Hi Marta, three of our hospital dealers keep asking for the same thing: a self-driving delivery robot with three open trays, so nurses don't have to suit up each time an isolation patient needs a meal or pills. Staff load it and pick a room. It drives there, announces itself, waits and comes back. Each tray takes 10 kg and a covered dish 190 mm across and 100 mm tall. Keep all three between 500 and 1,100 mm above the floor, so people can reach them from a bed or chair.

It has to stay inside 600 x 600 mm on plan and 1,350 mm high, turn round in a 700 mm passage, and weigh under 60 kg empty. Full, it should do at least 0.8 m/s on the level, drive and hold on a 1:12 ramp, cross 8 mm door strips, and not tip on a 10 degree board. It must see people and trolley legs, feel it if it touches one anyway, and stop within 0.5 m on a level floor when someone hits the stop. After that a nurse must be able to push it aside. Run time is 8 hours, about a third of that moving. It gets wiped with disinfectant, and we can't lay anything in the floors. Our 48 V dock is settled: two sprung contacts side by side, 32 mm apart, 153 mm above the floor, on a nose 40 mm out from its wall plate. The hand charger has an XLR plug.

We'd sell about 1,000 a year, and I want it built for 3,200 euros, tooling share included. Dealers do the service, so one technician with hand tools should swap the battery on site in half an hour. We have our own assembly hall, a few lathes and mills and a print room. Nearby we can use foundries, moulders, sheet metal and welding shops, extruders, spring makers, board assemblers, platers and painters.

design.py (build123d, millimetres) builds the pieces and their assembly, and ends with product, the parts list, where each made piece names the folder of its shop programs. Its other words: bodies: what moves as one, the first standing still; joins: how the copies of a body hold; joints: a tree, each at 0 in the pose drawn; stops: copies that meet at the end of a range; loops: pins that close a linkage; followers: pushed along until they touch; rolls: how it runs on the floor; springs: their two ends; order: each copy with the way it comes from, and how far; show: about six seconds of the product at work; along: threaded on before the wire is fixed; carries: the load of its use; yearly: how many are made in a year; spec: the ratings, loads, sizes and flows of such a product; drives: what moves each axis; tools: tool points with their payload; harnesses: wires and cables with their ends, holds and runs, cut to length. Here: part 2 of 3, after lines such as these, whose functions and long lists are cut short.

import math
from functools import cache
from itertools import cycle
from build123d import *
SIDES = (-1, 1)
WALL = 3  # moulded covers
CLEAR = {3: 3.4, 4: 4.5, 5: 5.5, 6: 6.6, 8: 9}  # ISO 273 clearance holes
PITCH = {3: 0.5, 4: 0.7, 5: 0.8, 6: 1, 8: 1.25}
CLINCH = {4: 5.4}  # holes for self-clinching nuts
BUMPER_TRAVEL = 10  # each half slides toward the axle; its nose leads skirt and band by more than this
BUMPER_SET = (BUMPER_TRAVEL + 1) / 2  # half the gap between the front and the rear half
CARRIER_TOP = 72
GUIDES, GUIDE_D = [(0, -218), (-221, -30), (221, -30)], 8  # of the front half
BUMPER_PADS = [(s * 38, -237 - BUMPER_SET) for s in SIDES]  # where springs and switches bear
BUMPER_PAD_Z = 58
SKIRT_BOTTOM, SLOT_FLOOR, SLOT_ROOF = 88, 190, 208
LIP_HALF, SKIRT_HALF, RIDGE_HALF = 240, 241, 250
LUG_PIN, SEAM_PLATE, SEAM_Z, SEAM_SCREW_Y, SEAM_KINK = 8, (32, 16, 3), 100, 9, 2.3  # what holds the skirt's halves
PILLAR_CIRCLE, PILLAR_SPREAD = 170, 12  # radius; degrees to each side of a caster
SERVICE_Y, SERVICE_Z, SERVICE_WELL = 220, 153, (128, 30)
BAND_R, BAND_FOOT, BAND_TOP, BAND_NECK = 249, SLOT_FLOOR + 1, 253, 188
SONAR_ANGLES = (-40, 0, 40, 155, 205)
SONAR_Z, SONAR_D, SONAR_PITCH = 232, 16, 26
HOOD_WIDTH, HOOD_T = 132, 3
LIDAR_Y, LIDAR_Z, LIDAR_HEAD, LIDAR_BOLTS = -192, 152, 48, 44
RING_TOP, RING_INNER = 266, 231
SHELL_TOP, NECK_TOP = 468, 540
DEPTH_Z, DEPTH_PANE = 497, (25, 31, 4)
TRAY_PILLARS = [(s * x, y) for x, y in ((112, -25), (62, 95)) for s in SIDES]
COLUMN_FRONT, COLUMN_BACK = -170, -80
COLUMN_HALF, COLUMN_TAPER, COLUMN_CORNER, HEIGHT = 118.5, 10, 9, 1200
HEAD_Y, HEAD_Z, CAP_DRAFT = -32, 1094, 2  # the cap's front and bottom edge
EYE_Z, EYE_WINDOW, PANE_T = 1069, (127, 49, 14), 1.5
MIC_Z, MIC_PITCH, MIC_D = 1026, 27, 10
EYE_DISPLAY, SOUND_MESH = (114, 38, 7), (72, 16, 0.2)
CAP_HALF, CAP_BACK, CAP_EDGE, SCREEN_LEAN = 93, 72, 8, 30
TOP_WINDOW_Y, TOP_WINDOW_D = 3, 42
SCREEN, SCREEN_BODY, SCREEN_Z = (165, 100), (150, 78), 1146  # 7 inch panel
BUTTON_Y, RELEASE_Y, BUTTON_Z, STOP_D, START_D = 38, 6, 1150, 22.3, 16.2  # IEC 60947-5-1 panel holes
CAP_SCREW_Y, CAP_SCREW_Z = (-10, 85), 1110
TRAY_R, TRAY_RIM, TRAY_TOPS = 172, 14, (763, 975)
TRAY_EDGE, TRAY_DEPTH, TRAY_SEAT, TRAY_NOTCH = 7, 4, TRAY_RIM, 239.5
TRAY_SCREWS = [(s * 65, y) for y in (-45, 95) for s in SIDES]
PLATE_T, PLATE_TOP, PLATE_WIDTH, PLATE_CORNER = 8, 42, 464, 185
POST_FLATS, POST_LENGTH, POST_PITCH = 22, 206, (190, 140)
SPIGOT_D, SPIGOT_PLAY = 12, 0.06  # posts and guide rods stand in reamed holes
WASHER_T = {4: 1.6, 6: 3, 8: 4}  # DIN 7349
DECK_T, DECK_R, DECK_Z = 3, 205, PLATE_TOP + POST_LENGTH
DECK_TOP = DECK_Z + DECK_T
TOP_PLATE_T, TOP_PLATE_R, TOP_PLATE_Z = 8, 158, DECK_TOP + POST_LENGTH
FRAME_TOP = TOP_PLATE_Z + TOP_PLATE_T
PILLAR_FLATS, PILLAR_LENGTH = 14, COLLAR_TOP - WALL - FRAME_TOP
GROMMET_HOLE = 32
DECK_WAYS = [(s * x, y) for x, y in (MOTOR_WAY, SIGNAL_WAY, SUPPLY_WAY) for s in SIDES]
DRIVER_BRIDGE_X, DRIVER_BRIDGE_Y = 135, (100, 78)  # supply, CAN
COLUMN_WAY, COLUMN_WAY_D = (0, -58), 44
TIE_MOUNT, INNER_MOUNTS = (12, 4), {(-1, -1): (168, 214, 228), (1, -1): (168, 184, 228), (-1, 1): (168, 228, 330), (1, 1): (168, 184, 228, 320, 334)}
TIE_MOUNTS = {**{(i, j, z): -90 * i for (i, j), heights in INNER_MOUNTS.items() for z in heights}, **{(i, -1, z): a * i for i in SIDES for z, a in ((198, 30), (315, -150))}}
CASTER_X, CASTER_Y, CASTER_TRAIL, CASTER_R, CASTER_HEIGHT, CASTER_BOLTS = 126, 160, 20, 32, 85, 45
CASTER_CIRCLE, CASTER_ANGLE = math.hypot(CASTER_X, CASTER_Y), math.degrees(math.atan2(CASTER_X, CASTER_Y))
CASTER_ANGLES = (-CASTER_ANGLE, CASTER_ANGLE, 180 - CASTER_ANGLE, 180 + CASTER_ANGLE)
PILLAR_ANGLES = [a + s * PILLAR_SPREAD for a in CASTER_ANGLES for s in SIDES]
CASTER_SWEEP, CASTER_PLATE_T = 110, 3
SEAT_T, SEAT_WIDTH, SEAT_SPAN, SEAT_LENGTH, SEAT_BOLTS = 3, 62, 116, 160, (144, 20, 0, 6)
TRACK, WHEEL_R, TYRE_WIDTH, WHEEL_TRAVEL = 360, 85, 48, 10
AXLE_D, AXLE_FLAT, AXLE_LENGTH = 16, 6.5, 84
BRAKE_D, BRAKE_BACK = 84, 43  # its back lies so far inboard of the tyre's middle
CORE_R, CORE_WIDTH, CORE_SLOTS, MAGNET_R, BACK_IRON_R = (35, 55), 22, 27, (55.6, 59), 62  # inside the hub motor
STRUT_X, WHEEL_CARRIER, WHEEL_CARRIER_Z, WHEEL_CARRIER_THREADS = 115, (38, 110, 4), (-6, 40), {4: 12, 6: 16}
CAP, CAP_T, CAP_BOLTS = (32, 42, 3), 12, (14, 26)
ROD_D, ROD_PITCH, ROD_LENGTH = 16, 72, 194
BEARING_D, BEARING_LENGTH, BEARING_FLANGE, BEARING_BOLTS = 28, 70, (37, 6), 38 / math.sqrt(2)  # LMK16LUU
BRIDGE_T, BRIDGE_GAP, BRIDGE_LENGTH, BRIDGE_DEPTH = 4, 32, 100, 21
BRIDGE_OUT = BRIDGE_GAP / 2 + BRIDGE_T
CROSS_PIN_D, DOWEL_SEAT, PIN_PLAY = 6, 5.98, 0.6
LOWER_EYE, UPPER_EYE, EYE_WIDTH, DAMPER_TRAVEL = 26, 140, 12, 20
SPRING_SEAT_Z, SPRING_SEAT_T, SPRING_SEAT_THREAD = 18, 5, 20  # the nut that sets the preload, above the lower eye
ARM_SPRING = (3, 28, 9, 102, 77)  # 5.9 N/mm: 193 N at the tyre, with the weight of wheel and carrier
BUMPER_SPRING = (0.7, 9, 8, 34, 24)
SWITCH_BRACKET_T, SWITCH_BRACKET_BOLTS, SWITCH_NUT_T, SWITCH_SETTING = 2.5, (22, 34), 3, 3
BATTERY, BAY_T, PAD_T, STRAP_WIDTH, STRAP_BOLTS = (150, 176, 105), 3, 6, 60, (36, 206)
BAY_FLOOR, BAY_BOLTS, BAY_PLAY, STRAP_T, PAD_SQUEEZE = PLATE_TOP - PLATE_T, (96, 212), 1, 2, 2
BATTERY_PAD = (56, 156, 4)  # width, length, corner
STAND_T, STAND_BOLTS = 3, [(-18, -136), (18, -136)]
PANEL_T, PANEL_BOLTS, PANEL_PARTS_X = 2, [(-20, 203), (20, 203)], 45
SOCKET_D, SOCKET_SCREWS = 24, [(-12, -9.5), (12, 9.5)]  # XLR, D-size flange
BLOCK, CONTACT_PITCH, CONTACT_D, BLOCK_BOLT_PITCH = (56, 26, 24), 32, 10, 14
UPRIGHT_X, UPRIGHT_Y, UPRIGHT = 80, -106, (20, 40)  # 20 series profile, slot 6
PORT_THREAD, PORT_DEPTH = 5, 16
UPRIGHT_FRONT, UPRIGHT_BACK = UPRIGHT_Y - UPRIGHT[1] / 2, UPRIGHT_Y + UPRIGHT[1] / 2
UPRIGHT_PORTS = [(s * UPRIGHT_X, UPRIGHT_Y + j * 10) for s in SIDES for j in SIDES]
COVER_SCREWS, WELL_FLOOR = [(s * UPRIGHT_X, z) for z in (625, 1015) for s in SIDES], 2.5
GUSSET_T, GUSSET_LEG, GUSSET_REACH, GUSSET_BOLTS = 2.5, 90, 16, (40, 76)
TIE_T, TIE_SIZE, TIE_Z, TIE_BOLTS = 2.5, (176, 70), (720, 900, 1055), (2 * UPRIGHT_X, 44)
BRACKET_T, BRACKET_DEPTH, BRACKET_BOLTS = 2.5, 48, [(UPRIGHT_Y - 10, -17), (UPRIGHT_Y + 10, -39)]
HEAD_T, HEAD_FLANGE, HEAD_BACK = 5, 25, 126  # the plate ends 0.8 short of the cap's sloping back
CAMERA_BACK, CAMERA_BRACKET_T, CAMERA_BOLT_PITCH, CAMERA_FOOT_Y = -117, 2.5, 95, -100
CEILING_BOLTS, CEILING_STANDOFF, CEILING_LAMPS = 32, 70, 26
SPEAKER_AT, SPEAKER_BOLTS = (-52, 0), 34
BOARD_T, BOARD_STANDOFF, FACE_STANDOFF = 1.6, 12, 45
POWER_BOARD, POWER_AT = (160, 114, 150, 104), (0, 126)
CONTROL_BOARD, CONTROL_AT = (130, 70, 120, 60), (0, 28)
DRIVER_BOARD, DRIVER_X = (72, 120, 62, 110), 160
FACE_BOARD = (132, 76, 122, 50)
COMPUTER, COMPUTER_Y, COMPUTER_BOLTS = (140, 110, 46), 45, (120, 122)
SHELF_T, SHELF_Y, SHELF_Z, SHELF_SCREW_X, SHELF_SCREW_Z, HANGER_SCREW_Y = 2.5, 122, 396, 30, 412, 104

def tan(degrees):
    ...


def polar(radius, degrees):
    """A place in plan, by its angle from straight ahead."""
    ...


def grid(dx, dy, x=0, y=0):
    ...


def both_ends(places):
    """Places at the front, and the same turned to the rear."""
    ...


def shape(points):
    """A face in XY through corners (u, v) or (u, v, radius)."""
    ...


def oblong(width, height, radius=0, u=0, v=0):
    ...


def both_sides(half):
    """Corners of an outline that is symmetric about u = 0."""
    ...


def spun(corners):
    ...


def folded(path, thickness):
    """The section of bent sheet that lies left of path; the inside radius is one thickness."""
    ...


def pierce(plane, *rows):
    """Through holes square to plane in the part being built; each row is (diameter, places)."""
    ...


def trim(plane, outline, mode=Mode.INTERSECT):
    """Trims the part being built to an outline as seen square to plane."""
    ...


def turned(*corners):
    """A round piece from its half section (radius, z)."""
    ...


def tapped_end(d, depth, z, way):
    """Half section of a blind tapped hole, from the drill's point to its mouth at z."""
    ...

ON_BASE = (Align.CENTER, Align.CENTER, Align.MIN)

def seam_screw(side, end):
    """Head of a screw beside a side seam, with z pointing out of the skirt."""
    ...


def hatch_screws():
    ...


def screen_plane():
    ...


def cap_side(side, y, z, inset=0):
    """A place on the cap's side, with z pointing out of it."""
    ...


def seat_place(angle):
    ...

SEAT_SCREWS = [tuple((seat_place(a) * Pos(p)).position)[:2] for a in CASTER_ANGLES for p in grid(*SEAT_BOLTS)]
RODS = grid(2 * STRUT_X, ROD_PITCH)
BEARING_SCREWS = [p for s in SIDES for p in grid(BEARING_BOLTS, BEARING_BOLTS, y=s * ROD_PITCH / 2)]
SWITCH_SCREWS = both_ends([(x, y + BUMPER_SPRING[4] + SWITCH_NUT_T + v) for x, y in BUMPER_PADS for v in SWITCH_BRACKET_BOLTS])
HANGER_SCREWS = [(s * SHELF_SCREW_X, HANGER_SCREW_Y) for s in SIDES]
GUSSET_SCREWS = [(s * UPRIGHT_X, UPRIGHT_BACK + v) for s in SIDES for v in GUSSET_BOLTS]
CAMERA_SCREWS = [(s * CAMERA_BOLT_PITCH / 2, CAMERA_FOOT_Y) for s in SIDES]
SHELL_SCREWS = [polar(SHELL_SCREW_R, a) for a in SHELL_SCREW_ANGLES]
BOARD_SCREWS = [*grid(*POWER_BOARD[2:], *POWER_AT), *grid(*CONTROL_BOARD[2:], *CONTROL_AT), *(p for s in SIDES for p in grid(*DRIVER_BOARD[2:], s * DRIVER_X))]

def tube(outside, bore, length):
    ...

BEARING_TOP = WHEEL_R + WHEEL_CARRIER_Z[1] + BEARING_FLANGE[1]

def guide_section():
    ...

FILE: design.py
def make_battery_bay():
    """A tray that is screwed under the bottom plate."""
    half, end, (wide, tongue) = BATTERY[0] / 2 + BAY_PLAY + BAY_T, BATTERY[1] / 2 - 4, (v / 2 + 16 for v in BAY_BOLTS)
    with BuildPart() as bay:
        with BuildSketch(Plane.XZ):
            add(folded(both_sides([(-half, 36), (-half, 0)]), BAY_T))
        extrude(amount=tongue + 1, both=True)
        trim(Plane.XY, shape(both_sides([(wide, -tongue, 8), (wide, -end, 3), (half + 1, -end), (half + 1, end), (wide, end, 3), (wide, tongue, 8)])))
        pierce(Plane.XY, (CLEAR[5], grid(*STRAP_BOLTS) + grid(*BAY_BOLTS)))
    return bay.part


def make_battery_strap():
    half = BATTERY[1] / 2 + BAY_PLAY
    with BuildPart() as strap:
        with BuildSketch(Plane.YZ):
            add(folded(both_sides([(-STRAP_BOLTS[1] / 2 - 10, 0), (-half, 0), (-half, BATTERY[2] + PAD_T - PAD_SQUEEZE)]), STRAP_T))
        extrude(amount=STRAP_WIDTH / 2, both=True)
        pierce(Plane.XY, (CLEAR[5], grid(*STRAP_BOLTS)))
    return strap.part


def make_battery_pad():
    with BuildPart() as foam:
        with BuildSketch():
            RectangleRounded(*BATTERY_PAD)
        extrude(amount=PAD_T)
    return foam.part


def make_seam_plate():
    """Joins the skirt's halves behind a side seam."""
    length, height, thickness = SEAM_PLATE
    with BuildPart() as plate:
        with BuildSketch():
            add(folded([(-abs(y) * tan(SEAM_KINK), y) for y in (-length / 2, 0, length / 2)], thickness))
        extrude(amount=height / 2, both=True)
        with Locations(*(Pos(WALL - LIP_HALF, 0, -SEAM_Z) * seam_screw(1, end).location for end in SIDES)):
            Hole(3 / 2, WALL + thickness + 1)
    return plate.part


def make_lidar_stand():
    top = LIDAR_Z - STAND_T - PLATE_TOP
    with BuildPart() as stand:
        with BuildSketch(Plane.YZ):
            add(folded([(-30, top), (36, top), (36, 0), (68, 0)], STAND_T))
        extrude(amount=30, both=True)
        pierce(Plane.XY, (CLEAR[3], grid(LIDAR_BOLTS, LIDAR_BOLTS)), (CLEAR[5], [(x, y - LIDAR_Y) for x, y in STAND_BOLTS]))
    return stand.part


def make_service_panel():
    z, (pillar_x, pillar_y) = SERVICE_Z - PLATE_TOP, polar(PILLAR_CIRCLE, CASTER_ANGLE - PILLAR_SPREAD)
    half, brace = round(pillar_x) + 5, SERVICE_Y + pillar_y - PILLAR_FLATS / 2  # its top flange leads the dock's push into the rear pillars
    with BuildPart() as panel:
        with BuildSketch(Plane.YZ):
            add(folded([(-27, 0), (0, 0), (0, z + 24), (-brace, z + 24)], PANEL_T))
        extrude(amount=half + 1, both=True)
        trim(Plane.XZ, shape(both_sides([(28, -1), (28, 44, 4), (half, z - 26, 6), (half, z + 25)])))
        trim(Plane.XZ, oblong(25, 76, 4), Mode.SUBTRACT)  # it straddles the rear bumper's guide
        trim(Plane.XZ, oblong(19.2, 12.9, 0, PANEL_PARTS_X, z), Mode.SUBTRACT)  # main switch
        pierce(Plane.XZ, (SOCKET_D, [(-PANEL_PARTS_X, z)]), (3, [(u - PANEL_PARTS_X, z - v) for u, v in SOCKET_SCREWS]),
               (CONTACT_D + 6, [(s * CONTACT_PITCH / 2, z) for s in SIDES]), (CLEAR[4], [(0, z + s * BLOCK_BOLT_PITCH / 2) for s in SIDES]))
        pierce(Plane.XY, (CLEAR[5], [(x, y - SERVICE_Y) for x, y in PANEL_BOLTS]))
        with Locations(*((x, y - SERVICE_Y, z + 24) for x, y in PANEL_BOLTS)):
            Hole(11 / 2, PANEL_T + 1)  # way for those screws and their driver
    return panel.part


def make_contact_block():
    with BuildPart() as block:
        with BuildSketch():
            RectangleRounded(*BLOCK[:2], 5)
        extrude(amount=BLOCK[2])
        pierce(Plane.XY, (CONTACT_D, [(s * CONTACT_PITCH / 2, 0) for s in SIDES]))
        add([Pos(0, s * BLOCK_BOLT_PITCH / 2) * spun([*tapped_end(4, 12, 0, 1), (0, 0)]) for s in SIDES], mode=Mode.SUBTRACT)
    return block.part


def contact_section():
    """The shank is knurled where it sits in the block."""
    r, end = CONTACT_D / 2 + 0.04, BLOCK[2] + PANEL_T + 3
    return [(0, -4), (6.5, -4), (8, -2.5), (8, 0), (r, 0), (r, end - 1), (r - 0.5, end)]


def make_dock_contact():
    return turned(*contact_section(), *tapped_end(4, 10, contact_section()[-1][1], -1)[::-1])


def make_deck():
    with BuildPart() as deck:
        with BuildSketch():
            Circle(DECK_R)
            with Locations(*(Pos(s * DRIVER_BRIDGE_X, y) * Rot(Z=90) for s in SIDES for y in DRIVER_BRIDGE_Y)), GridLocations(10, 1, 2, 1):
                RectangleRounded(4, 8, 1.5, mode=Mode.SUBTRACT)
        extrude(amount=DECK_T)
        pierce(Plane.XY, (SPIGOT_D, grid(*POST_PITCH)), (GROMMET_HOLE, DECK_WAYS), (4.2, BOARD_SCREWS))
    return deck.part


def make_top_plate():
    with BuildPart() as plate:
        with BuildSketch():
            Circle(TOP_PLATE_R)
        extrude(amount=TOP_PLATE_T)
        pierce(Plane.XY, (SPIGOT_D, grid(*POST_PITCH)), (CLEAR[PORT_THREAD], UPRIGHT_PORTS), (CLEAR[4], TRAY_PILLARS), (COLUMN_WAY_D, [COLUMN_WAY]),
               (5, GUSSET_SCREWS), (4, SHELL_SCREWS + CAMERA_SCREWS + HANGER_SCREWS))
    return plate.part


def make_computer_shelf():
    with BuildPart() as shelf:
        with BuildSketch(Plane.YZ):
            add(folded([(COMPUTER_Y - COMPUTER_BOLTS[1] / 2 - 6, 0), (SHELF_Y + SHELF_T, 0), (SHELF_Y + SHELF_T, SHELF_SCREW_Z - SHELF_Z + 8)], SHELF_T))
        extrude(amount=COMPUTER[0] / 2, both=True)
        pierce(Plane.XY, (3, grid(*COMPUTER_BOLTS, y=COMPUTER_Y)))
        pierce(Plane.XZ, (CLEAR[4], [(s * SHELF_SCREW_X, SHELF_SCREW_Z - SHELF_Z) for s in SIDES]))
    return shelf.part


def make_shelf_hanger():
    z = SHELF_SCREW_Z - TOP_PLATE_Z
    with BuildPart() as hanger:
        with BuildSketch(Plane.YZ):
            add(folded([(SHELF_Y, z - 9), (SHELF_Y, 0), (HANGER_SCREW_Y - 12, 0)], SHELF_T))
        extrude(amount=SHELF_SCREW_X + 12, both=True)
        pierce(Plane.XY, (CLEAR[4], HANGER_SCREWS))
        pierce(Plane.XZ, (4, [(s * SHELF_SCREW_X, z) for s in SIDES]))
    return hanger.part


def upright_section():
    """Corners of the profile's outline, and of its middle void."""
    (w, h), corners = (v / 2 for v in UPRIGHT), []
    slot = both_sides([(-3.1, 0), (-3.1, 1.8), (-5.5, 1.8), (-5.5, 3.3), (-2.7, 6.1)])
    for turn, across, depth, slots in ((0, w, h, [0]), (90, h, w, [-10, 10]), (180, w, h, [0]), (270, h, w, [-10, 10])):
        side = [(0.5 - across, 0), *((u + at, v) for at in slots for u, v in slot), (across - 0.5, 0)]
        corners += [tuple(Vector(u, v - depth).rotate(Axis.Z, turn))[:2] for u, v in side]
    return corners, both_sides([(2.7, -6.1), (6.2, -2.6), (8.2, -2.6), (8.2, 2.6), (6.2, 2.6), (2.7, 6.1)])


def make_upright():
    outline, void = upright_section()
    with BuildPart() as upright:
        with BuildSketch():
            add(shape(outline))
            add(shape(void), mode=Mode.SUBTRACT)
            with GridLocations(1, 20, 1, 2):
                Circle((PORT_THREAD - PITCH[PORT_THREAD]) / 2, mode=Mode.SUBTRACT)
        extrude(amount=HEAD_Z - FRAME_TOP)
        with Locations((0, 0, 0), (0, 0, HEAD_Z - FRAME_TOP)), GridLocations(1, 20, 1, 2):
            Hole(PORT_THREAD / 2, PORT_DEPTH)
    return upright.part


def make_gusset():
    """A triangular web with two flanges; turned over, it fits the other upright."""
    start, flat = 28, 2 * GUSSET_T + 1
    with BuildPart() as gusset:
        with BuildSketch(Plane.YZ.offset(start)):
            add(folded([(0, GUSSET_REACH + 10), (0, 0), (flat, 0)], GUSSET_T))
        extrude(amount=GUSSET_LEG - start)
        mirror(about=Plane(origin=(0, 0, 0), z_dir=(1, -1, 0)))
        with BuildSketch():
            half = [(start, 16, 2), (start, flat, 0), (GUSSET_LEG, flat, 0), (GUSSET_LEG, 20, 4)]
            add(shape([*half, *((v, u, r) for u, v, r in reversed(half))]))
        extrude(amount=GUSSET_T)
        with Locations(*(Plane.XZ.shift_origin((u, 0, GUSSET_REACH)) for u in GUSSET_BOLTS), *(Plane.YZ.shift_origin((0, u, GUSSET_REACH)) for u in GUSSET_BOLTS)):
            Hole(CLEAR[5] / 2, GUSSET_T + 1)
    return gusset.part


def make_cross_tie():
    with BuildPart() as tie:
        with BuildSketch():
            RectangleRounded(*TIE_SIZE, 4)
            with GridLocations(16, 1, 2, 1):  # bridge for a cable tie
                RectangleRounded(4, 10, 1.5, mode=Mode.SUBTRACT)
        extrude(amount=TIE_T)
        pierce(Plane.XY, (CLEAR[5], grid(*TIE_BOLTS)), (CLEAR[3], grid(*FACE_BOARD[2:])))
    return tie.part


def make_tray_bracket():
    half, root, tip, nose = UPRIGHT_X + UPRIGHT[0] / 2 + BRACKET_T, COLUMN_BACK + 6, 120, UPRIGHT_FRONT + 1
    with BuildPart() as bracket:
        with BuildSketch(Plane.XZ):
            add(folded(both_sides([(half, -BRACKET_DEPTH - 1), (half, 0)]), BRACKET_T))
        extrude(amount=130, both=True)
        trim(Plane.YZ, shape([(root, 1), (root, -8, 1.5), (nose, -8, 3), (nose, -BRACKET_DEPTH, 3), (root + 10, -BRACKET_DEPTH, 30), (tip, -17, 4), (tip, 1)]))
        trim(Plane.XY, oblong(90, 110, 12, 0, 25), Mode.SUBTRACT)
        pierce(Plane.XY, (CLINCH[4], TRAY_SCREWS))
        pierce(Plane.YZ, (CLEAR[5], BRACKET_BOLTS))
    return bracket.part


def make_head_plate():
    half = CAP_HALF - WALL - 0.1  # the cap's sides spring over what the bends stray
    waist = half - 2 * HEAD_T - 1
    with BuildPart() as plate:
        with BuildSketch(Plane.XZ):
            add(folded(both_sides([(HEAD_FLANGE * tan(CAP_DRAFT) - half, HEAD_FLANGE), (-half, 0)]), HEAD_T))
        extrude(amount=130, both=True)
        trim(Plane.XY, shape(both_sides([(half + 1, CAP_SCREW_Y[0] - 14), (half + 1, CAP_SCREW_Y[1] + 14)])))
        with BuildSketch():
            add(shape(both_sides([(half - 1, UPRIGHT_FRONT, 3), (half - 1, UPRIGHT_BACK, 3), (waist, UPRIGHT_BACK + 14, 3), (waist, HEAD_BACK, 4)])))
        extrude(amount=HEAD_T)
        x, y = SPEAKER_AT
        grille = [(x, y), *((x + u, y + v) for u, v in (polar(10, a) for a in range(0, 360, 60)))]
        pierce(Plane.XY, (CLEAR[PORT_THREAD], UPRIGHT_PORTS + grille), (3, grid(SPEAKER_BOLTS, SPEAKER_BOLTS, x, y)),
               (CLEAR[3], grid(CEILING_BOLTS, CEILING_BOLTS, y=TOP_WINDOW_Y)))
        with Locations(*(Pos(Z=-HEAD_Z) * cap_side(s, v, CAP_SCREW_Z, WALL).location for s in SIDES for v in CAP_SCREW_Y)):
            Hole(4 / 2, HEAD_T + 1)
        trim(Plane.XY, oblong(46, 130, 12, 0, UPRIGHT_FRONT), Mode.SUBTRACT)  # open way for the harness
    return plate.part


def make_camera_bracket():
    z = DEPTH_Z - FRAME_TOP
    with BuildPart() as bracket:
        with BuildSketch(Plane.YZ):
            add(folded([(0, z + 16), (0, 0), (26, 0)], CAMERA_BRACKET_T))
        extrude(amount=CAMERA_BOLT_PITCH / 2 + 9, both=True)
        pierce(Plane.XZ, (CLEAR[4], [(s * CAMERA_BOLT_PITCH / 2, z) for s in SIDES]), (20, [(0, z)]))
        pierce(Plane.XY, (CLEAR[4], [(x, y - CAMERA_BACK) for x, y in CAMERA_SCREWS]))
    return bracket.part


def bare_board(length, width, *pitch):
    with BuildPart() as board:
        with BuildSketch():
            RectangleRounded(length, width, 3)
        extrude(amount=BOARD_T)
        pierce(Plane.XY, (3.2, grid(*pitch)))
    return board.part


def make_power_board():
    return bare_board(*POWER_BOARD)


def make_control_board():
    return bare_board(*CONTROL_BOARD)


def make_driver_board():
    return bare_board(*DRIVER_BOARD)


def make_face_board():
    return bare_board(*FACE_BOARD)


# ---------------------------------------------------------------- bought units

def make_hub_stator():
    """Axle, the core's spider and the encoder head. z points out of the robot, x down.
    The axle's collar seats on the wheel carrier, and the cap lies in its flat between two shoulders."""
    collar = STRUT_X + WHEEL_CARRIER[0] / 2 - TRACK / 2
    with BuildPart() as stator:
        add(spun([(0, -AXLE_LENGTH), (AXLE_D / 2 - 1, -AXLE_LENGTH), (AXLE_D / 2, 1 - AXLE_LENGTH), (AXLE_D / 2, collar), (10, collar), (10, -BRAKE_BACK),
                  (8.5, -BRAKE_BACK), (8.5, -12), (11, -12),
                  (11, -9), (30, -9), (30, -7), (11, -7), (11, -3), (CORE_R[0], -3), (CORE_R[0], 1), (11, 1), (11, 10), (8.5, 10), (8.5, 20), (0, 20)]))
        trim(Plane.XZ, oblong(4, CAP[0] + 0.4, 0, AXLE_FLAT + 2, STRUT_X - TRACK / 2), Mode.SUBTRACT)
    return stator.part


def make_hub_core():
    """Insulated laminations, 0.5 thick; the winding in their slots is not drawn"""
    with BuildPart() as core:
        with BuildSketch():
            Circle(CORE_R[1])
            Circle(CORE_R[0], mode=Mode.SUBTRACT)
            with PolarLocations(CORE_R[1], CORE_SLOTS):
                Rectangle(28, 4, mode=Mode.SUBTRACT)
        extrude(amount=CORE_WIDTH / 2, both=True)
    return core.part


def make_hub_brake():
    """Magnet and sprung armature, keyed on the axle; drawn released."""
    r = BRAKE_D / 2
    return turned((8.5, -BRAKE_BACK), (r, -BRAKE_BACK, 1), (r, -27.5), (r - 2, -27.5), (r - 2, -27), (r, -27), (r, -24.7), (8.5, -24.7))


def make_hub_brake_lining():
    return turned((26, -24.5), (BRAKE_D / 2 - 1, -24.5), (BRAKE_D / 2 - 1, -22), (26, -22))


def make_linear_bearing():
    """z = 0 is the underside of its flange."""
    side, flange = BEARING_FLANGE
    with BuildPart() as bearing:
        with BuildSketch():
            RectangleRounded(side, side, 5)
        extrude(amount=flange)
        add(spun([(0, flange - BEARING_LENGTH), (BEARING_D / 2 - 0.01, flange - BEARING_LENGTH, 0.8), (BEARING_D / 2 - 0.01, 0), (0, 0)]))
        pierce(Plane.XY, (ROD_D + 0.04, [(0, 0)]), (CLEAR[4], grid(BEARING_BOLTS, BEARING_BOLTS)))
    return bearing.part


def make_hub_shell():
    return turned((0, 21), (17.5, 21), (17.5, 10), (22, 10), (24, 19), (MAGNET_R[1], 16), (MAGNET_R[1], CORE_WIDTH / 2), (BACK_IRON_R, CORE_WIDTH / 2),
                  (BACK_IRON_R, -16), (66, -16), (66, 22), (62, 22), (58, 20), (30, 22), (24, 24), (0, 24))


def make_hub_cover():
    """Inner cover, with the encoder's magnet track."""
    return turned((17.5, -22), (66, -22), (66, -16), (54, -16), (52, -18), (31, -18), (30, -10), (22, -10), (22, -12), (17.5, -12))


def rotor_ring(inner, outer):
    return turned((inner, -CORE_WIDTH / 2), (outer, -CORE_WIDTH / 2), (outer, CORE_WIDTH / 2), (inner, CORE_WIDTH / 2))


def make_hub_magnets():
    return rotor_ring(*MAGNET_R)


def make_hub_back_iron():
    """Cast into the shell; it leads the flux from magnet to magnet."""
    return rotor_ring(MAGNET_R[1], BACK_IRON_R)


def make_hub_inner_ring():
    return tube(22.8, 17, 10)  # 6003


def make_hub_outer_ring():
    return tube(35, 23, 10)


def make_hub_tyre():
    grooves = [p for z in (-10, 0, 10) for p in ((WHEEL_R, z - 1.5), (WHEEL_R - 2, z - 1), (WHEEL_R - 2, z + 1), (WHEEL_R, z + 1.5))]
    return turned((66, -TYRE_WIDTH / 2), (WHEEL_R, -TYRE_WIDTH / 2, 9), *grooves, (WHEEL_R, TYRE_WIDTH / 2, 9), (66, TYRE_WIDTH / 2))


def make_caster_plate():
    with BuildPart() as plate:
        with BuildSketch():
            RectangleRounded(60, 60, 6)
        extrude(amount=-CASTER_PLATE_T)
        pierce(Plane.XY, (CLEAR[6], grid(CASTER_BOLTS, CASTER_BOLTS)))
        add(spun([(0, -17), (12, -17), (14, -14.1), (6, -14.1), (6, -8), (21, -8, 2), (22, -1), (0, -1)]))  # races and king pin
    return plate.part


def make_caster_fork():
    axle = CASTER_R - CASTER_HEIGHT
    with BuildPart() as fork:
        add(spun([(6.05, -14), (23, -14), (23, -8.05, 2), (6.05, -8.05)]))
        with BuildSketch(Plane.YZ.offset(14.5), Plane.YZ.offset(-17)):
            add(shape([(-15, -13), (CASTER_TRAIL - 7, axle - 9, 6), (CASTER_TRAIL + 12, axle - 9, 6), (15, -13)]))
        extrude(amount=2.5)
        with Locations((0, CASTER_TRAIL, axle)):
            Cylinder(4, 40, rotation=(0, 90, 0))
    return fork.part


def make_caster_wheel():
    half = [(4.04, -14.4), (8, -14.4), (9, -9), (22, -9), (23, -11), (CASTER_R, -11, 5)]
    return turned(*half, *((p[0], -p[1], *p[2:]) for p in reversed(half)))


def damper_half(*corners):
    with BuildPart() as half:
        add(spun(corners))
        Cylinder(7, EYE_WIDTH, rotation=(0, 90, 0))
        pierce(Plane.YZ, (CROSS_PIN_D + 0.05, [(0, 0)]))
    return half.part


def make_damper_body():
    seat = LOWER_EYE + SPRING_SEAT_Z + SPRING_SEAT_T + ARM_SPRING[4] - UPPER_EYE
    return damper_half((0, -16), (4.03, -16), (4.03, -66), (10, -66, 1), (10, seat), (14.5, seat), (14.5, -11), (4.5, -11), (4.5, -4), (0, -4))


def make_damper_rod():
    r, low, high = SPRING_SEAT_THREAD / 2, SPRING_SEAT_Z - 3, SPRING_SEAT_Z + 8
    return damper_half((0, 4), (4, 4), (4, low), (r, low), (r, high), (4, high), (4, 78), (0, 78))


def make_spring_seat():
    return tube(ARM_SPRING[1] + 1, SPRING_SEAT_THREAD, SPRING_SEAT_T)


def make_bumper_switch():
    """z points at the carrier, from the face of its nut."""
    return turned((0, -20), (5, -20), *((r, -SWITCH_BRACKET_T - SWITCH_NUT_T) for r in (5, 3)), (3, 9), (1.53, 9), (1.53, -BUMPER_TRAVEL - 0.5), (0, -BUMPER_TRAVEL - 0.5))


def make_switch_plunger():
    return turned((0, 0), (1.5, 0), (1.5, BUMPER_SPRING[4], 0.8), (0, BUMPER_SPRING[4]))


def make_battery():
    with BuildPart() as pack:
        Box(*BATTERY, align=ON_BASE)
        fillet(pack.edges(), 4)
    return pack.part


def make_lidar():
    with BuildPart() as lidar:
        with BuildSketch():
            RectangleRounded(56, 56, 6)
        extrude(amount=30)
        add(spun([(0, 30), (LIDAR_HEAD / 2, 30), (LIDAR_HEAD / 2 - 1, 51, 2), (0, 51)]))
        with GridLocations(LIDAR_BOLTS, LIDAR_BOLTS, 2, 2):
            Hole(3 / 2, 7)
    return lidar.part


def make_sonar():
    """Two transducers on a board; z = 0 is their face."""
    with BuildPart() as sonar:
        with BuildSketch(Plane.XY.offset(-12)):
            RectangleRounded(46, 20, 1)
        extrude(amount=-BOARD_T)
        with GridLocations(SONAR_PITCH, 1, 2, 1):
            add(spun([(0, -12), (SONAR_D / 2, -12), (SONAR_D / 2, 0), (SONAR_D / 2 - 1, 0), (SONAR_D / 2 - 1, -1), (0, -1)]))
        with Locations((0, 0, -16.5)):
            Box(10, 4.5, 6)  # JST PH socket
    return sonar.part


def make_light_strip():
    return tube(2 * RING_INNER + 3.6, 2 * RING_INNER + 0.5, 10)


def make_depth_camera():
    with BuildPart() as camera:
        with BuildSketch():
            RectangleRounded(124, 29, 12)
        extrude(amount=26)
        with GridLocations(CAMERA_BOLT_PITCH, 1, 2, 1):
            Hole(4 / 2, 8)
        with Locations((0, 0, 26)), GridLocations(CAMERA_BOLT_PITCH / 2, 1, 3, 1):
            Hole(7, 1)  # lenses
    return camera.part


def make_ceiling_camera():
    with BuildPart() as camera:
        Box(38, 38, BOARD_T, align=ON_BASE)
        Box(17, 17, 12, align=ON_BASE)
        add(spun([(0, 12), (6, 12), (6, 23), (17, 23), (17, CEILING_LAMPS), (7, CEILING_LAMPS), (7, 29), (0, 29)]))  # M12 lens; the lamps lie outside its seal
        pierce(Plane.XY, (3.2, grid(CEILING_BOLTS, CEILING_BOLTS)))
    return camera.part


def make_computer():
    with BuildPart() as computer:
        with BuildSketch():
            RectangleRounded(*COMPUTER[:2], 4)
        extrude(amount=COMPUTER[2])
        Box(COMPUTER_BOLTS[0] + 12, COMPUTER_BOLTS[1] + 12, 2, align=ON_BASE)
        with Locations((0, 0, COMPUTER[2])), GridLocations(8, 1, 16, 1):
            Box(5, COMPUTER[1] + 2, 16, mode=Mode.SUBTRACT)  # cooling fins
        pierce(Plane.XY, (CLEAR[3], grid(*COMPUTER_BOLTS)))
    return computer.part


def make_touch_screen():
    with BuildPart() as screen:
        with BuildSketch():
            RectangleRounded(*SCREEN, 6)
        extrude(amount=PANE_T)
        with BuildSketch():
            RectangleRounded(*SCREEN_BODY, 4)
        extrude(amount=-16)
    return screen.part


def make_eye_display():
    with BuildPart() as display:
        Box(*EYE_DISPLAY, align=ON_BASE)
    return display.part


def make_sound_mesh():
    with BuildPart() as mesh:
        with BuildSketch():
            RectangleRounded(*SOUND_MESH[:2], 3)
        extrude(amount=SOUND_MESH[2])
    return mesh.part


def make_speaker():
    with BuildPart() as speaker:
        with BuildSketch():
            RectangleRounded(42, 42, 4)
        extrude(amount=3)
        add(spun([(0, 3), (18, 3), (12, 10), (12, 17), (0, 17)]))
        add(spun([(0, 0), (16, 0), (0, 6)]), mode=Mode.SUBTRACT)
        pierce(Plane.XY, (CLEAR[3], grid(SPEAKER_BOLTS, SPEAKER_BOLTS)))
    return speaker.part


def make_aerial():
    with BuildPart() as aerial:
        Box(12, 44, 1, align=ON_BASE)
    return aerial.part


def make_stop_button():
    return turned((0, -36), (10, -36), (10, -12), (11, -12), (11, 0), (13, 0), (13, 3), (8, 3), (8, 8), (15, 8), (15, 16, 4), (0, 17))


def make_start_button():
    return turned((0, -24), (7, -24), (7, -12), (8, -12), (8, 0), (9.5, 0), (8.5, 1.5), (6, 1.5), (6, 2), (0, 2))


def make_charge_socket():
    """The charger's plug pushes straight in, and is held by its body outside the well."""
    with BuildPart() as socket:
        with BuildSketch():
            RectangleRounded(31, 26, 3.5)
        extrude(amount=2)
        add(spun([(0, -20), (9, -20), (SOCKET_D / 2 - 0.2, -16), (SOCKET_D / 2 - 0.2, 0), (0, 0)]))
        add(spun([(7.9, -12), (9.6, -12), (9.6, 2), (7.9, 2)]), mode=Mode.SUBTRACT)
        with Locations((0, 0, 2)), PolarLocations(4, 3):
            Hole(1.25, 12)
        pierce(Plane.XY, (3.2, SOCKET_SCREWS))
    return socket.part


def make_main_switch():
    with BuildPart() as switch:
        Box(21, 15, 2, align=ON_BASE)
        with Locations((0, 0, -5.5)):
            Box(19, 12.7, 11)
        with Locations((0, 0, -14)):
            Box(7.8, 4.8, 6.2)
        with BuildSketch(Plane.XZ):
            add(shape([(-8.3, 2), (8.3, 2), (8.3, 5), (-8.3, 3)]))
        extrude(amount=5, both=True)
    return switch.part


def grommet(hole, plate):
    r = hole / 2
    return turned((r - 3, -2, 1.5), (r + 1.5, -2, 1), (r + 1.5, 0), (r, 0), (r, plate), (r + 3, plate), (r + 3, plate + 2, 1), (r - 3, plate + 2, 1.5))


def make_deck_grommet():
    return grommet(GROMMET_HOLE, DECK_T)


def make_column_grommet():
    return grommet(COLUMN_WAY_D, TOP_PLATE_T)


def make_tie_mount():
    """The bundle lies along x."""
    side, height = TIE_MOUNT
    with BuildPart() as mount:
        Box(side, side, 1, align=ON_BASE)
        Box(9, 4, height, align=ON_BASE)
        with Locations((0, 0, 1)):
            Box(6, 4, 2, align=ON_BASE, mode=Mode.SUBTRACT)
    return mount.part

def make_slot_nut():
    """z = 0 is the profile's face; the slot runs along y."""
    with BuildPart() as nut:
        with BuildSketch(Plane.XZ):
            add(shape(both_sides([(3, -5.5), (5.2, -3.3), (5.2, -1.8), (3, -1.8), (3, -0.5)])))
        extrude(amount=5, both=True)
        pierce(Plane.XY, (5, [(0, 0)]))
    return nut.part


def hexagon(flats, bore, height):
    with BuildPart() as nut:
        with BuildSketch():
            RegularPolygon(flats / 2, 6, major_radius=False)
            Circle(bore / 2, mode=Mode.SUBTRACT)
        extrude(amount=height)
    return nut.part


def clinch_nut(d, outside, height):
    return turned((d / 2, -0.9), (CLINCH[d] / 2, -0.9), (CLINCH[d] / 2, 0), (outside / 2, 0), (outside / 2, height), (d / 2, height))


def e_clip(groove, outside, thickness):
    with BuildPart() as clip:
        with BuildSketch():
            Circle(outside / 2)
            Circle(groove / 2, mode=Mode.SUBTRACT)
            add(oblong(outside, 0.85 * groove, 0, outside / 2), mode=Mode.SUBTRACT)
        extrude(amount=thickness)
    return clip.part


def screw(kind, d, length):
    head = {"cap": [(d / 2, 0), (0.75 * d + 0.5, 0), (0.75 * d + 0.5, d, d / 10), (0, d)],
            "button": [(d / 2, 0), (0.95 * d if d < 6 else 0.875 * d, 0), (0.8 * d, 0.55 * d, 0.45 * d), (0, 0.55 * d)],
            "sunk": [(d / 2, -0.62 * d), (1.12 * d, 0), (0, 0)],
            "pan": [(d / 2, 0), (0.95 * d, 0), (0.95 * d, 0.8 * d, 0.35 * d), (0, 0.8 * d)],
            "stud": [(d / 2, 0), (0, 0)]}[kind]
    with BuildPart() as piece:
        add(spun([(0, -length), (0.38 * d, -length), (d / 2, 0.12 * d - length), *head]))
        with BuildSketch(Plane.XY.offset(head[-1][1])):
            RegularPolygon(0.31 * d, 6, major_radius=False)
        extrude(amount=-0.4 * d, mode=Mode.SUBTRACT)
    return piece.part


# ---------------------------------------------------------------- where each copy goes, in the order of assembly

UP, DOWN, AHEAD, BEHIND = (0, 0, 1), (0, 0, -1), (0, -1, 0), (0, 1, 0)
SIDE_NAMES = {1: "left", -1: "right"}  # the robot's own
PLACES, ORDER, JOINS, JOINTS, BODIES = {}, [], [], [], {"frame": []}
END_STOPS, LOOPS, SPRINGS, FOLLOWERS, DRIVES, WHEELS = [], [], [], [], [], []


def at(point, z=UP, x=None):
    return Plane(origin=point, z_dir=z, x_dir=x or ((0, 1, 0) if z[0] else (1, 0, 0))).location


def place(piece, *places):
    """Notes where copies of a piece go, and gives their names."""
    known = PLACES.setdefault(piece, [])
    known += places
    return [f"{piece}-{k + 1}" for k in range(len(known) - len(places), len(known))]


def spots(piece, points, z, way=UP):
    return place(piece, *(at((x, y, z), way) for x, y in points))


def put(names, way=None, travel=40, steps=ORDER):
    steps.append({"put": names, **({"from": list(way), "travel": travel} if way else {})})
    return names


def put_group(name, steps, way, travel):
    ORDER.append({"group": name, "steps": steps})
    put(["@" + name], way, travel)


def join(names, other, how):
    JOINS.extend([name, other[0], how] for name in names)


def joint(name, kind, on, copies, point, axis, **more):
    BODIES[name] = copies
    JOINTS.append({"name": name, "type": kind, "on": on, "moves": name, "at": list(point), "axis": list(axis), **more})


def washered(d, length, points, z, way, steps=ORDER):
    """Screws on wide washers, over the holes in which spigots stand."""
    put(spots(f"Wide washer M{d}", points, z, way), way, 30, steps)
    put(spots(f"Button screw M{d}x{length}", points, z + way[2] * WASHER_T[d], way), way, length + 10, steps)


# Every screw in a metal thread without a lock nut has a locking patch, which is not drawn

# Casters
put(place("Bottom plate", Pos(Z=PLATE_TOP - PLATE_T)))
for a, name in zip(CASTER_ANGLES, ("front right", "front left", "rear left", "rear right")):
    seat, (x, y), steps = seat_place(a), polar(CASTER_CIRCLE, a), []
    axle = (x, y + CASTER_TRAIL, CASTER_R)
    fork, wheel = place("Caster fork", Pos(x, y, CASTER_HEIGHT)), place("Caster wheel", at(axle, (1, 0, 0)))
    put(place("Caster plate", seat * Pos(Z=CASTER_HEIGHT)) + fork + wheel, steps=steps)
    put(place("Caster seat", seat * Pos(Z=PLATE_TOP)), UP, 60, steps)
    bolts, pillars = grid(CASTER_BOLTS, CASTER_BOLTS), [polar(PILLAR_CIRCLE, a + s * PILLAR_SPREAD) for s in SIDES]
    put(place("Button screw M6x16", *(seat * at((*p, CASTER_HEIGHT - CASTER_PLATE_T), DOWN) for p in bolts)), DOWN, 18, steps)
    put(place("Lock nut M6", *(seat * Pos(*p, CASTER_HEIGHT + SEAT_T) for p in bolts)), UP, 20, steps)
    put(spots("Pillar", pillars, CASTER_HEIGHT + SEAT_T), UP, 30, steps)
    put(spots("Button screw M4x12", pillars, CASTER_HEIGHT, DOWN), DOWN, 16, steps)
    put_group(name + " caster", steps, UP, 100)
    joint(name + " swivel", "hinge", "frame", fork, (x, y, CASTER_HEIGHT - 11), UP)
    joint(name + " caster", "hinge", name + " swivel", wheel, axle, (1, 0, 0))
    WHEELS.append([name + " caster", *wheel])
put(spots("Button screw M6x10", SEAT_SCREWS, PLATE_TOP + SEAT_T), UP)

# Drive units
FROM_BELOW, ROD_TOP, BEARING_SEAT = [], PLATE_TOP + ROD_LENGTH, WHEEL_R + WHEEL_CARRIER_Z[1]
for s, name in SIDE_NAMES.items():
    out, inward, steps, strut = (s, 0, 0), (-s, 0, 0), [], []
    spot, rod_places = lambda z, x=0: (s * (STRUT_X + x), 0, WHEEL_R + z), [p for p in RODS if p[0] * s > 0]
    spring_foot = LOWER_EYE + SPRING_SEAT_Z + SPRING_SEAT_T
    carrier = put(place("Wheel carrier", Pos(spot(0))), steps=steps)
    bearings = put(spots("Linear bearing", rod_places, BEARING_SEAT), UP, 80, steps)
    screws = put(spots("Button screw M4x16", [(s * STRUT_X + x, y) for x, y in BEARING_SCREWS], BEARING_TOP), UP, 30, steps)
    rod, damper = place("Damper rod", Pos(spot(LOWER_EYE))), place("Damper body", Pos(spot(UPPER_EYE)))
    put(damper + rod, steps=strut)
    spring = put(place("Arm spring", Pos(spot(spring_foot))), DOWN, 120, strut)
    spring_seat = put(place("Spring seat", Pos(spot(LOWER_EYE + SPRING_SEAT_Z))), DOWN, 40, strut)
    bridge = put(place("Strut bridge", Pos(s * STRUT_X, 0, ROD_TOP)), UP, 40, strut)
    put(place("Eye spacer", *(at(spot(UPPER_EYE, k * (EYE_WIDTH / 2 + 0.05)), (k * s, 0, 0)) for k in SIDES)), AHEAD, 70, strut)
    put(place("Cross pin", at(spot(UPPER_EYE, -BRIDGE_OUT), out)), inward, 50, strut)
    put(place("E-clip 5", at(spot(UPPER_EYE, BRIDGE_OUT + PIN_PLAY + 0.02), out, AHEAD)), BEHIND, 20, strut)
    steps.append({"group": name + " strut", "steps": strut})
    put([f"@{name} strut"], UP, 40, steps)
    dowel = put(place("Dowel 6x35", at(spot(LOWER_EYE, WHEEL_CARRIER[0] / 2), inward)), out, 45, steps)
    join(dowel, carrier, "press")
    bump = put(spots("Bump sleeve", rod_places, ROD_TOP, DOWN), out, 40, steps)
    join(bump, bridge, "glue")
    put(spots("Guide rod", rod_places, PLATE_TOP), DOWN, 200, steps)
    washered(6, 16, rod_places, ROD_TOP + BRIDGE_T, UP, steps)
    droop = put(spots("Stop sleeve", rod_places, PLATE_TOP), DOWN, 30, steps)
    put_group(name + " suspension", steps, UP, 200)
    washered(6, 16, rod_places, PLATE_TOP - PLATE_T, DOWN)
    hub = at((s * TRACK / 2, 0, WHEEL_R), out, DOWN)
    fixed = place("Hub stator", hub) + place("Hub core", hub) + place("Hub brake", hub) + place("Hub bearing inner ring", hub * Pos(Z=-22), hub * Pos(Z=10))
    turning = [place(p, hub)[0] for p in ("Hub shell", "Hub cover", "Hub magnets", "Hub tyre", "Hub brake lining", "Hub back iron")]
    turning += place("Hub bearing outer ring", hub * Pos(Z=-22), hub * Pos(Z=10))
    put(fixed + turning, DOWN, 150, FROM_BELOW)
    cap = put(place("Axle cap", Pos(spot(-AXLE_FLAT - CAP_T))), DOWN, 80, FROM_BELOW)
    cap = cap + put(spots("Cap screw M6x25", grid(*CAP_BOLTS, s * STRUT_X), WHEEL_R - AXLE_FLAT - CAP_T, DOWN), DOWN, 80, FROM_BELOW)
    joint(name + " carrier", "slide", "frame", carrier + bearings + screws + dowel + cap + fixed, (*rod_places[0], WHEEL_R), UP, range=[-WHEEL_TRAVEL, WHEEL_TRAVEL],
          holds_by="load")  # a sill pushes it up against its spring; it follows a dip down
    joint(name + " wheel", "hinge", name + " carrier", turning, hub.position, (1, 0, 0))
    joint(name + " damper", "hinge", "frame", damper, spot(UPPER_EYE), (1, 0, 0))
    joint(name + " damper rod", "slide", name + " damper", rod + spring_seat, spot(UPPER_EYE - 50), UP, range=[-DAMPER_TRAVEL, DAMPER_TRAVEL])
    LOOPS.append({"between": [name + " damper rod", name + " carrier"], "at": spot(LOWER_EYE), "axis": [1, 0, 0]})
    END_STOPS += [{"joint": name + " carrier", "at": k * WHEEL_TRAVEL, "between": [bearings[0], sleeves[0]]} for k, sleeves in zip(SIDES, (droop, bump))]
    SPRINGS.append({"copy": spring[0], "from": [name + " damper rod", spot(spring_foot)], "to": [name + " damper", spot(spring_foot + ARM_SPRING[4])]})
    # 1 m/s. Each spring-applied brake holds 5 N m: loaded, a slope of 5 degrees asks 2.9, and a stop on the level takes 0.3 m.
    DRIVES.append({"joint": name + " wheel", "by": [fixed[0], turning[0]], "rated": 5, "peak": 10, "speed": 675, "brake": True})
    WHEELS.insert(0, [name + " wheel", turning[3]])

# Bumper: with the skirt off, each half lifts from its three guides and draws away
for name, end, half in (("bumper", -1, Pos()), ("rear bumper", 1, Rot(Z=180))):
    out, inward, steps, plungers = (0, end, 0), (0, -end, 0), [], []
    put(place("Switch bracket", *(half * Pos(x, y + BUMPER_SPRING[4] + SWITCH_NUT_T, PLATE_TOP) for x, y in BUMPER_PADS)), UP, 200)
    put(spots("Button screw M4x8", [p for p in SWITCH_SCREWS if p[1] * end > 0], PLATE_TOP + SWITCH_BRACKET_T), UP)
    for x, y in BUMPER_PADS:
        face = half * at((x, y + BUMPER_SPRING[4], BUMPER_PAD_Z), AHEAD)
        switch, plunger = put(place("Bumper switch", face) + place("Switch plunger", face), inward, 30)
        put(place("Thin nut M6x0.75", face * Pos(Z=-SWITCH_NUT_T)), out, 30)
        spring = put(place("Bumper spring", face), out, 30)
        joint(f"plunger {len(PLACES['Switch plunger'])}", "slide", "frame", [plunger], face.position, inward, range=[0, BUMPER_TRAVEL])
        plungers.append((JOINTS[-1]["name"], plunger))
        SPRINGS.append({"copy": spring[0], "from": ["frame", tuple(face.position)], "to": [name, tuple((face * Pos(Z=BUMPER_SPRING[4])).position)]})
    guide_places, guide_top = [p for p in both_ends(GUIDES) if p[1] * end > 0], PLATE_TOP + guide_section()[-1][1]
    guides = put(spots("Bumper guide", guide_places, PLATE_TOP), UP, 150)
    carrier = put(place("Bumper carrier", half * Pos(Y=-BUMPER_SET)), steps=steps)
    strip = put(place("Bumper strip", half * Pos(Y=-BUMPER_SET)), UP, 50, steps)
    join(strip, carrier, "glue")  # on a primer
    put_group(name, steps, UP, 200)
    washered(4, 40, guide_places, guide_top, UP)
    joint(name, "slide", "frame", carrier + strip, (*guide_places[0], CARRIER_TOP - 1.5), inward, range=[0, BUMPER_TRAVEL])
    FOLLOWERS += [{"joint": slide, "between": [plunger, carrier[0]], "toward": -1} for slide, plunger in plungers]
    END_STOPS += [{"joint": name, "at": stop, "between": [carrier[0], guides[0]]} for stop in (0, BUMPER_TRAVEL)]

# Lidar and service panel
steps = []
put(place("Lidar stand", Pos(0, LIDAR_Y, PLATE_TOP)), steps=steps)
put(place("Lidar", Pos(0, LIDAR_Y, LIDAR_Z)), UP, 20, steps)
put(spots("Button screw M3x8", grid(LIDAR_BOLTS, LIDAR_BOLTS, y=LIDAR_Y), LIDAR_Z - STAND_T, DOWN), DOWN, 20, steps)
put_group("lidar", steps, UP, 200)
put(spots("Button screw M5x10", STAND_BOLTS, PLATE_TOP + STAND_T), UP)
steps, on_panel = [], lambda x, y=0, z=0, way=BEHIND: at((x, SERVICE_Y + y, SERVICE_Z + z), way)
panel = put(place("Service panel", Pos(0, SERVICE_Y, PLATE_TOP)), steps=steps)
join(put(place("Main switch", on_panel(PANEL_PARTS_X)), BEHIND, 30, steps), panel, "snap")
put(place("Charge socket", on_panel(-PANEL_PARTS_X)), BEHIND, 30, steps)
put(place("Button screw M3x6", *(on_panel(-PANEL_PARTS_X) * Pos(u, v, 2) for u, v in SOCKET_SCREWS)), BEHIND, 30, steps)
block = put(place("Contact block", on_panel(0)), BEHIND, 30, steps)
put(place("Button screw M4x12", *(on_panel(0, -PANEL_T, s * BLOCK_BOLT_PITCH / 2, AHEAD) for s in SIDES)), AHEAD, 30, steps)
join(put(place("Dock contact", *(on_panel(s * CONTACT_PITCH / 2, BLOCK[2], way=AHEAD) for s in SIDES)), BEHIND, 40, steps), block, "press")
CONTACT_BACK, RING_T = BLOCK[2] - contact_section()[-1][1], 0.8
put(place("Button screw M4x8", *(on_panel(s * CONTACT_PITCH / 2, CONTACT_BACK - RING_T, way=AHEAD) for s in SIDES)), AHEAD, 20, steps)
put_group("service panel", steps, UP, 200)
put(spots("Button screw M5x8", PANEL_BOLTS, PLATE_TOP + PANEL_T), UP, 160)

# Lower posts and sensor band
posts, MOUNTS = grid(*POST_PITCH), {}


def stand_posts(foot, travel):
    four = put(place("Post", *(Pos(*p, foot) * Rot(Z=90) for p in posts)), UP, travel)
    for (i, j, z), a in TIE_MOUNTS.items():
        if 0 < z - foot < POST_LENGTH:
            corner = (i > 0) + 2 * (j > 0)
            flat = Pos(*posts[corner], z) * Rot(Z=a) * at((0, -POST_FLATS / 2, 0), AHEAD)
            mount = put(place("Tie mount", flat), (*polar(1, a), 0), 20)
            join(mount, [four[corner]], "glue")
            MOUNTS[i, j, z] = mount[0], flat


stand_posts(PLATE_TOP, 200)
washered(8, 25, posts, PLATE_TOP - PLATE_T, DOWN)
steps = []
band = put(place("Sensor band", Pos()), steps=steps)
join(put(place("Lidar hood", Pos(Z=SLOT_ROOF - HOOD_T)), DOWN, 30, steps), band, "glue")
SONARS = [Rot(Z=a) * at((0, 1.2 - BAND_R, SONAR_Z), AHEAD) for a in SONAR_ANGLES]
for a, sonar in zip(SONAR_ANGLES, SONARS):
    steps.append({"put": place("Sonar", sonar), "path": [[*polar(-20, a), 0], [0, 0, 50]]})
    join(steps[-1]["put"], band, "glue")
put_group("sensor band", steps, UP, 100)
put(spots("Button screw M4x16", [polar(PILLAR_CIRCLE, a) for a in PILLAR_ANGLES], BAND_FOOT + WALL), UP)

# Deck with its boards
steps, BOARD_Z = [], DECK_Z + BOARD_STANDOFF
deck = put(place("Deck", Pos(Z=DECK_Z)), steps=steps)
join(put(spots("Standoff M3x12", BOARD_SCREWS, DECK_Z), DOWN, 20, steps), deck, "press")
join(put(spots("Deck grommet", DECK_WAYS, DECK_Z), UP, 20, steps), deck, "snap")  # grommets are folded in by hand
put(place("Power board", Pos(*POWER_AT, BOARD_Z)) + place("Control board", Pos(*CONTROL_AT, BOARD_Z))
    + place("Driver board", Pos(DRIVER_X, 0, BOARD_Z), Pos(-DRIVER_X, 0, BOARD_Z) * Rot(Z=180)), UP, 30, steps)
put(spots("Button screw M3x8", BOARD_SCREWS, BOARD_Z + BOARD_T), UP, 30, steps)
put(spots("Stud M8x35", posts, DECK_TOP + 16), UP)
put_group("deck", steps, UP, 60)

# Hub motors and battery go in from below, and come out that way for service
ORDER += FROM_BELOW
steps, BATTERY_TOP = [], BAY_FLOOR + BATTERY[2]
put(place("Battery bay", Pos(Z=BAY_FLOOR - BAY_T)), steps=steps)
battery = put(place("Battery", Pos(Z=BAY_FLOOR)), UP, 50, steps)
join(put(place("Battery pad", Pos(Z=BATTERY_TOP)), UP, 20, steps), battery, "glue")
put(place("Battery strap", Pos(Z=BAY_FLOOR)), UP, 120, steps)
put(spots("Button screw M5x12", grid(*STRAP_BOLTS), BAY_FLOOR - BAY_T, DOWN), DOWN, 20, steps)
put(spots("Lock nut M5", grid(*STRAP_BOLTS), BAY_FLOOR + STRAP_T), UP, 120, steps)
put_group("battery", steps, DOWN, 150)
put(spots("Button screw M5x10", grid(*BAY_BOLTS), BAY_FLOOR - BAY_T, DOWN), DOWN)
stand_posts(DECK_TOP, 60)

# Column frame, built on the top plate
steps = []
faces = {"tie": [((x, UPRIGHT_FRONT, z), AHEAD) for level in TIE_Z for x, z in grid(*TIE_BOLTS, y=level)],
         "gusset": [((s * UPRIGHT_X, UPRIGHT_BACK, FRAME_TOP + z), BEHIND) for s in SIDES for z in GUSSET_BOLTS],
         "cover": [((x, UPRIGHT_BACK, z), BEHIND) for x, z in COVER_SCREWS],
         **{s: [((s * (UPRIGHT_X + UPRIGHT[0] / 2), y, top - TRAY_SEAT + z), (s, 0, 0)) for top in TRAY_TOPS for y, z in BRACKET_BOLTS] for s in SIDES}}
slot_screws = lambda which, grip: place("Button screw M5x8", *(at(p, way) * Pos(Z=grip) for p, way in faces[which]))
top_plate = put(place("Top plate", Pos(Z=TOP_PLATE_Z)), steps=steps)
put(spots("Upright", [(s * UPRIGHT_X, UPRIGHT_Y) for s in SIDES], FRAME_TOP), UP, 30, steps)
put(spots("Cap screw M5x20", UPRIGHT_PORTS, TOP_PLATE_Z, DOWN), DOWN, 30, steps)
for level in sorted({p[2] for row in faces.values() for p, way in row}):
    put(place("Slot nut", *(at(p, way) for row in faces.values() for p, way in row if p[2] == level)), UP, HEAD_Z + 10 - level, steps)
gusset_x = UPRIGHT_X - GUSSET_REACH
put(place("Gusset", at((gusset_x, UPRIGHT_BACK, FRAME_TOP), (1, 0, 0)), at((-gusset_x, UPRIGHT_BACK, FRAME_TOP), (-1, 0, 0), UP)), UP, 650, steps)
put(spots("Button screw M5x10", GUSSET_SCREWS, FRAME_TOP + GUSSET_T), UP, 30, steps)
put(slot_screws("gusset", GUSSET_T), BEHIND, 30, steps)
ties = place("Cross tie", *(at((0, UPRIGHT_FRONT, z), AHEAD) for z in TIE_Z))
put(ties, AHEAD, 30, steps)
put(slot_screws("tie", TIE_T), AHEAD, 30, steps)
join(put(spots("Column grommet", [COLUMN_WAY], TOP_PLATE_Z), UP, 30, steps), top_plate, "snap")
put(place("Camera bracket", Pos(0, CAMERA_BACK, FRAME_TOP)), AHEAD, 80, steps)
put(spots("Button screw M4x8", CAMERA_SCREWS, FRAME_TOP + CAMERA_BRACKET_T), UP, 30, steps)
put(place("Depth camera", at((0, CAMERA_BACK, DEPTH_Z), AHEAD)), AHEAD, 60, steps)
put(place("Button screw M4x8", *(at((s * CAMERA_BOLT_PITCH / 2, CAMERA_BACK + CAMERA_BRACKET_T, DEPTH_Z), BEHIND) for s in SIDES)), BEHIND, 30, steps)
put(spots("Pillar", TRAY_PILLARS, FRAME_TOP), UP, 30, steps)
put(spots("Button screw M4x16", TRAY_PILLARS, TOP_PLATE_Z, DOWN), DOWN, 30, steps)
put(place("Shelf hanger", Pos(Z=TOP_PLATE_Z)), DOWN, 30, steps)
put(spots("Button screw M4x12", HANGER_SCREWS, TOP_PLATE_Z - SHELF_T, DOWN), DOWN, 30, steps)
put_group("column frame", steps, UP, 60)
washered(8, 25, posts, FRAME_TOP, UP)
steps = []
put(place("Computer shelf", Pos(Z=SHELF_Z)), steps=steps)
put(place("Computer", at((0, COMPUTER_Y, SHELF_Z), DOWN)), DOWN, 30, steps)
put(spots("Button screw M3x6", grid(*COMPUTER_BOLTS, y=COMPUTER_Y), SHELF_Z - 2, DOWN), DOWN, 60, steps)
put_group("computer", steps, BEHIND, 260)
put(place("Button screw M4x8", *(at((s * SHELF_SCREW_X, SHELF_Y + SHELF_T, SHELF_SCREW_Z), BEHIND) for s in SIDES)), BEHIND)

# Shells, lowered over the column frame
steps = []
ring = put(place("Light ring", Pos()), steps=steps)
join(put(place("Light strip", Pos(Z=BAND_TOP - 2)), DOWN, 30, steps), ring, "glue")
put_group("light ring", steps, UP, 870)
steps = []
hatch_frame = put(place("Hatch frame", Pos()), steps=steps)
for head in hatch_screws():  # melted in
    join(put(place("Insert M3x4", head.offset(-WALL - 0.1).location), tuple(-head.z_dir), 20, steps), hatch_frame, "press")
shell = put(place("Blue shell", Pos()), UP, 200, steps)
join(hatch_frame, shell, "glue")
put_group("blue shell", steps, UP, 850)
put(spots("Button screw M4x8", SHELL_SCREWS, SHELL_TOP), UP)
steps = []
neck = put(place("Neck", Pos()), steps=steps)
steps.append({"put": place("Depth window", Pos()), "path": [[0, 20, 0], [0, 0, 80]]})
join(steps[-1]["put"] + shell, neck, "glue")
put_group("neck", steps, UP, 650)
put(place("Collar", Pos()), UP, 600)

# Column, trays and head
steps, face, face_screws = [], at((0, UPRIGHT_FRONT - TIE_T - FACE_STANDOFF, TIE_Z[-1]), AHEAD), grid(*FACE_BOARD[2:])
board = put(place("Face board", face), steps=steps)
join(put(place("Eye display", face * Pos(0, EYE_Z - TIE_Z[-1], BOARD_T)), AHEAD, 20, steps), board, "solder")
join(put(place("Sound seal", *(face * Pos(k * MIC_PITCH, MIC_Z - TIE_Z[-1], BOARD_T) for k in (-1, 0, 1))), AHEAD, 20, steps), board, "glue")
put(place("Face standoff", *(face * Pos(*p, -FACE_STANDOFF) for p in face_screws)), BEHIND, 20, steps)
put(place("Button screw M3x8", *(face * Pos(*p, BOARD_T) for p in face_screws)), AHEAD, 30, steps)
put_group("face", steps, AHEAD, 40)
put(place("Button screw M3x8", *(face * at((*p, -FACE_STANDOFF - TIE_T), DOWN) for p in face_screws)), BEHIND, 60)
put(place("Rear cover", Pos()), BEHIND, 320)
put(slot_screws("cover", WELL_FLOOR), BEHIND)
for k, top in enumerate(TRAY_TOPS, 1):
    steps = []
    bracket = put(place("Tray bracket", Pos(Z=top - TRAY_SEAT)), steps=steps)
    join(put(spots("Clinch nut M4", TRAY_SCREWS, top - TRAY_SEAT - BRACKET_T, DOWN), DOWN, 50, steps), bracket, "press")
    put_group(f"tray bracket {k}", steps, BEHIND, 80)
for s in SIDES:
    put(slot_screws(s, BRACKET_T), (s, 0, 0))
steps, HEAD_FLOOR = [], HEAD_Z + HEAD_T
camera_posts, CEILING_Z = grid(CEILING_BOLTS, CEILING_BOLTS, y=TOP_WINDOW_Y), HEAD_FLOOR + CEILING_STANDOFF
put(place("Head plate", Pos(Z=HEAD_Z)), steps=steps)
put(place("Speaker", Pos(*SPEAKER_AT, HEAD_FLOOR)), UP, 40, steps)
put(spots("Button screw M3x8", grid(SPEAKER_BOLTS, SPEAKER_BOLTS, *SPEAKER_AT), HEAD_FLOOR + 3), UP, 30, steps)
put(spots("Camera standoff", camera_posts, HEAD_FLOOR), UP, 40, steps)
put(spots("Button screw M3x10", camera_posts, HEAD_Z, DOWN), DOWN, 20, steps)
camera = put(place("Ceiling camera", Pos(0, TOP_WINDOW_Y, CEILING_Z)), UP, 20, steps)
put(spots("Button screw M3x8", camera_posts, CEILING_Z + BOARD_T), UP, 40, steps)
join(put(place("Lens seal", Pos(0, TOP_WINDOW_Y, CEILING_Z + CEILING_LAMPS)), UP, 20, steps), camera, "glue")
put_group("head plate", steps, BEHIND, 120)
put(spots("Button screw M5x16", UPRIGHT_PORTS, HEAD_FLOOR), UP)
steps, AERIAL_AT = [], (-55, 20, HEIGHT - WALL)
cap = put(place("Head cap", Pos()), steps=steps)
join(put(place("Top window", Pos(0, TOP_WINDOW_Y, HEIGHT - PANE_T)), UP, 20, steps), cap, "glue")
join(put(place("Aerial", at(AERIAL_AT, DOWN)), DOWN, 120, steps), cap, "glue")
for s, y, button, nut in ((1, BUTTON_Y, "Stop button", "Panel nut M22"), (-1, BUTTON_Y, "Start button", "Panel nut M16"), (-1, RELEASE_Y, "Release button", "Panel nut M16")):
    side = cap_side(s, y, BUTTON_Z)
    put(place(button, side.location), tuple(side.z_dir), 50, steps)
    put(place(nut, side.offset(-WALL - 3).location), tuple(-side.z_dir), 40, steps)
join(put(place("Touch screen", screen_plane().location), tuple(screen_plane().z_dir), 30, steps), cap, "glue")
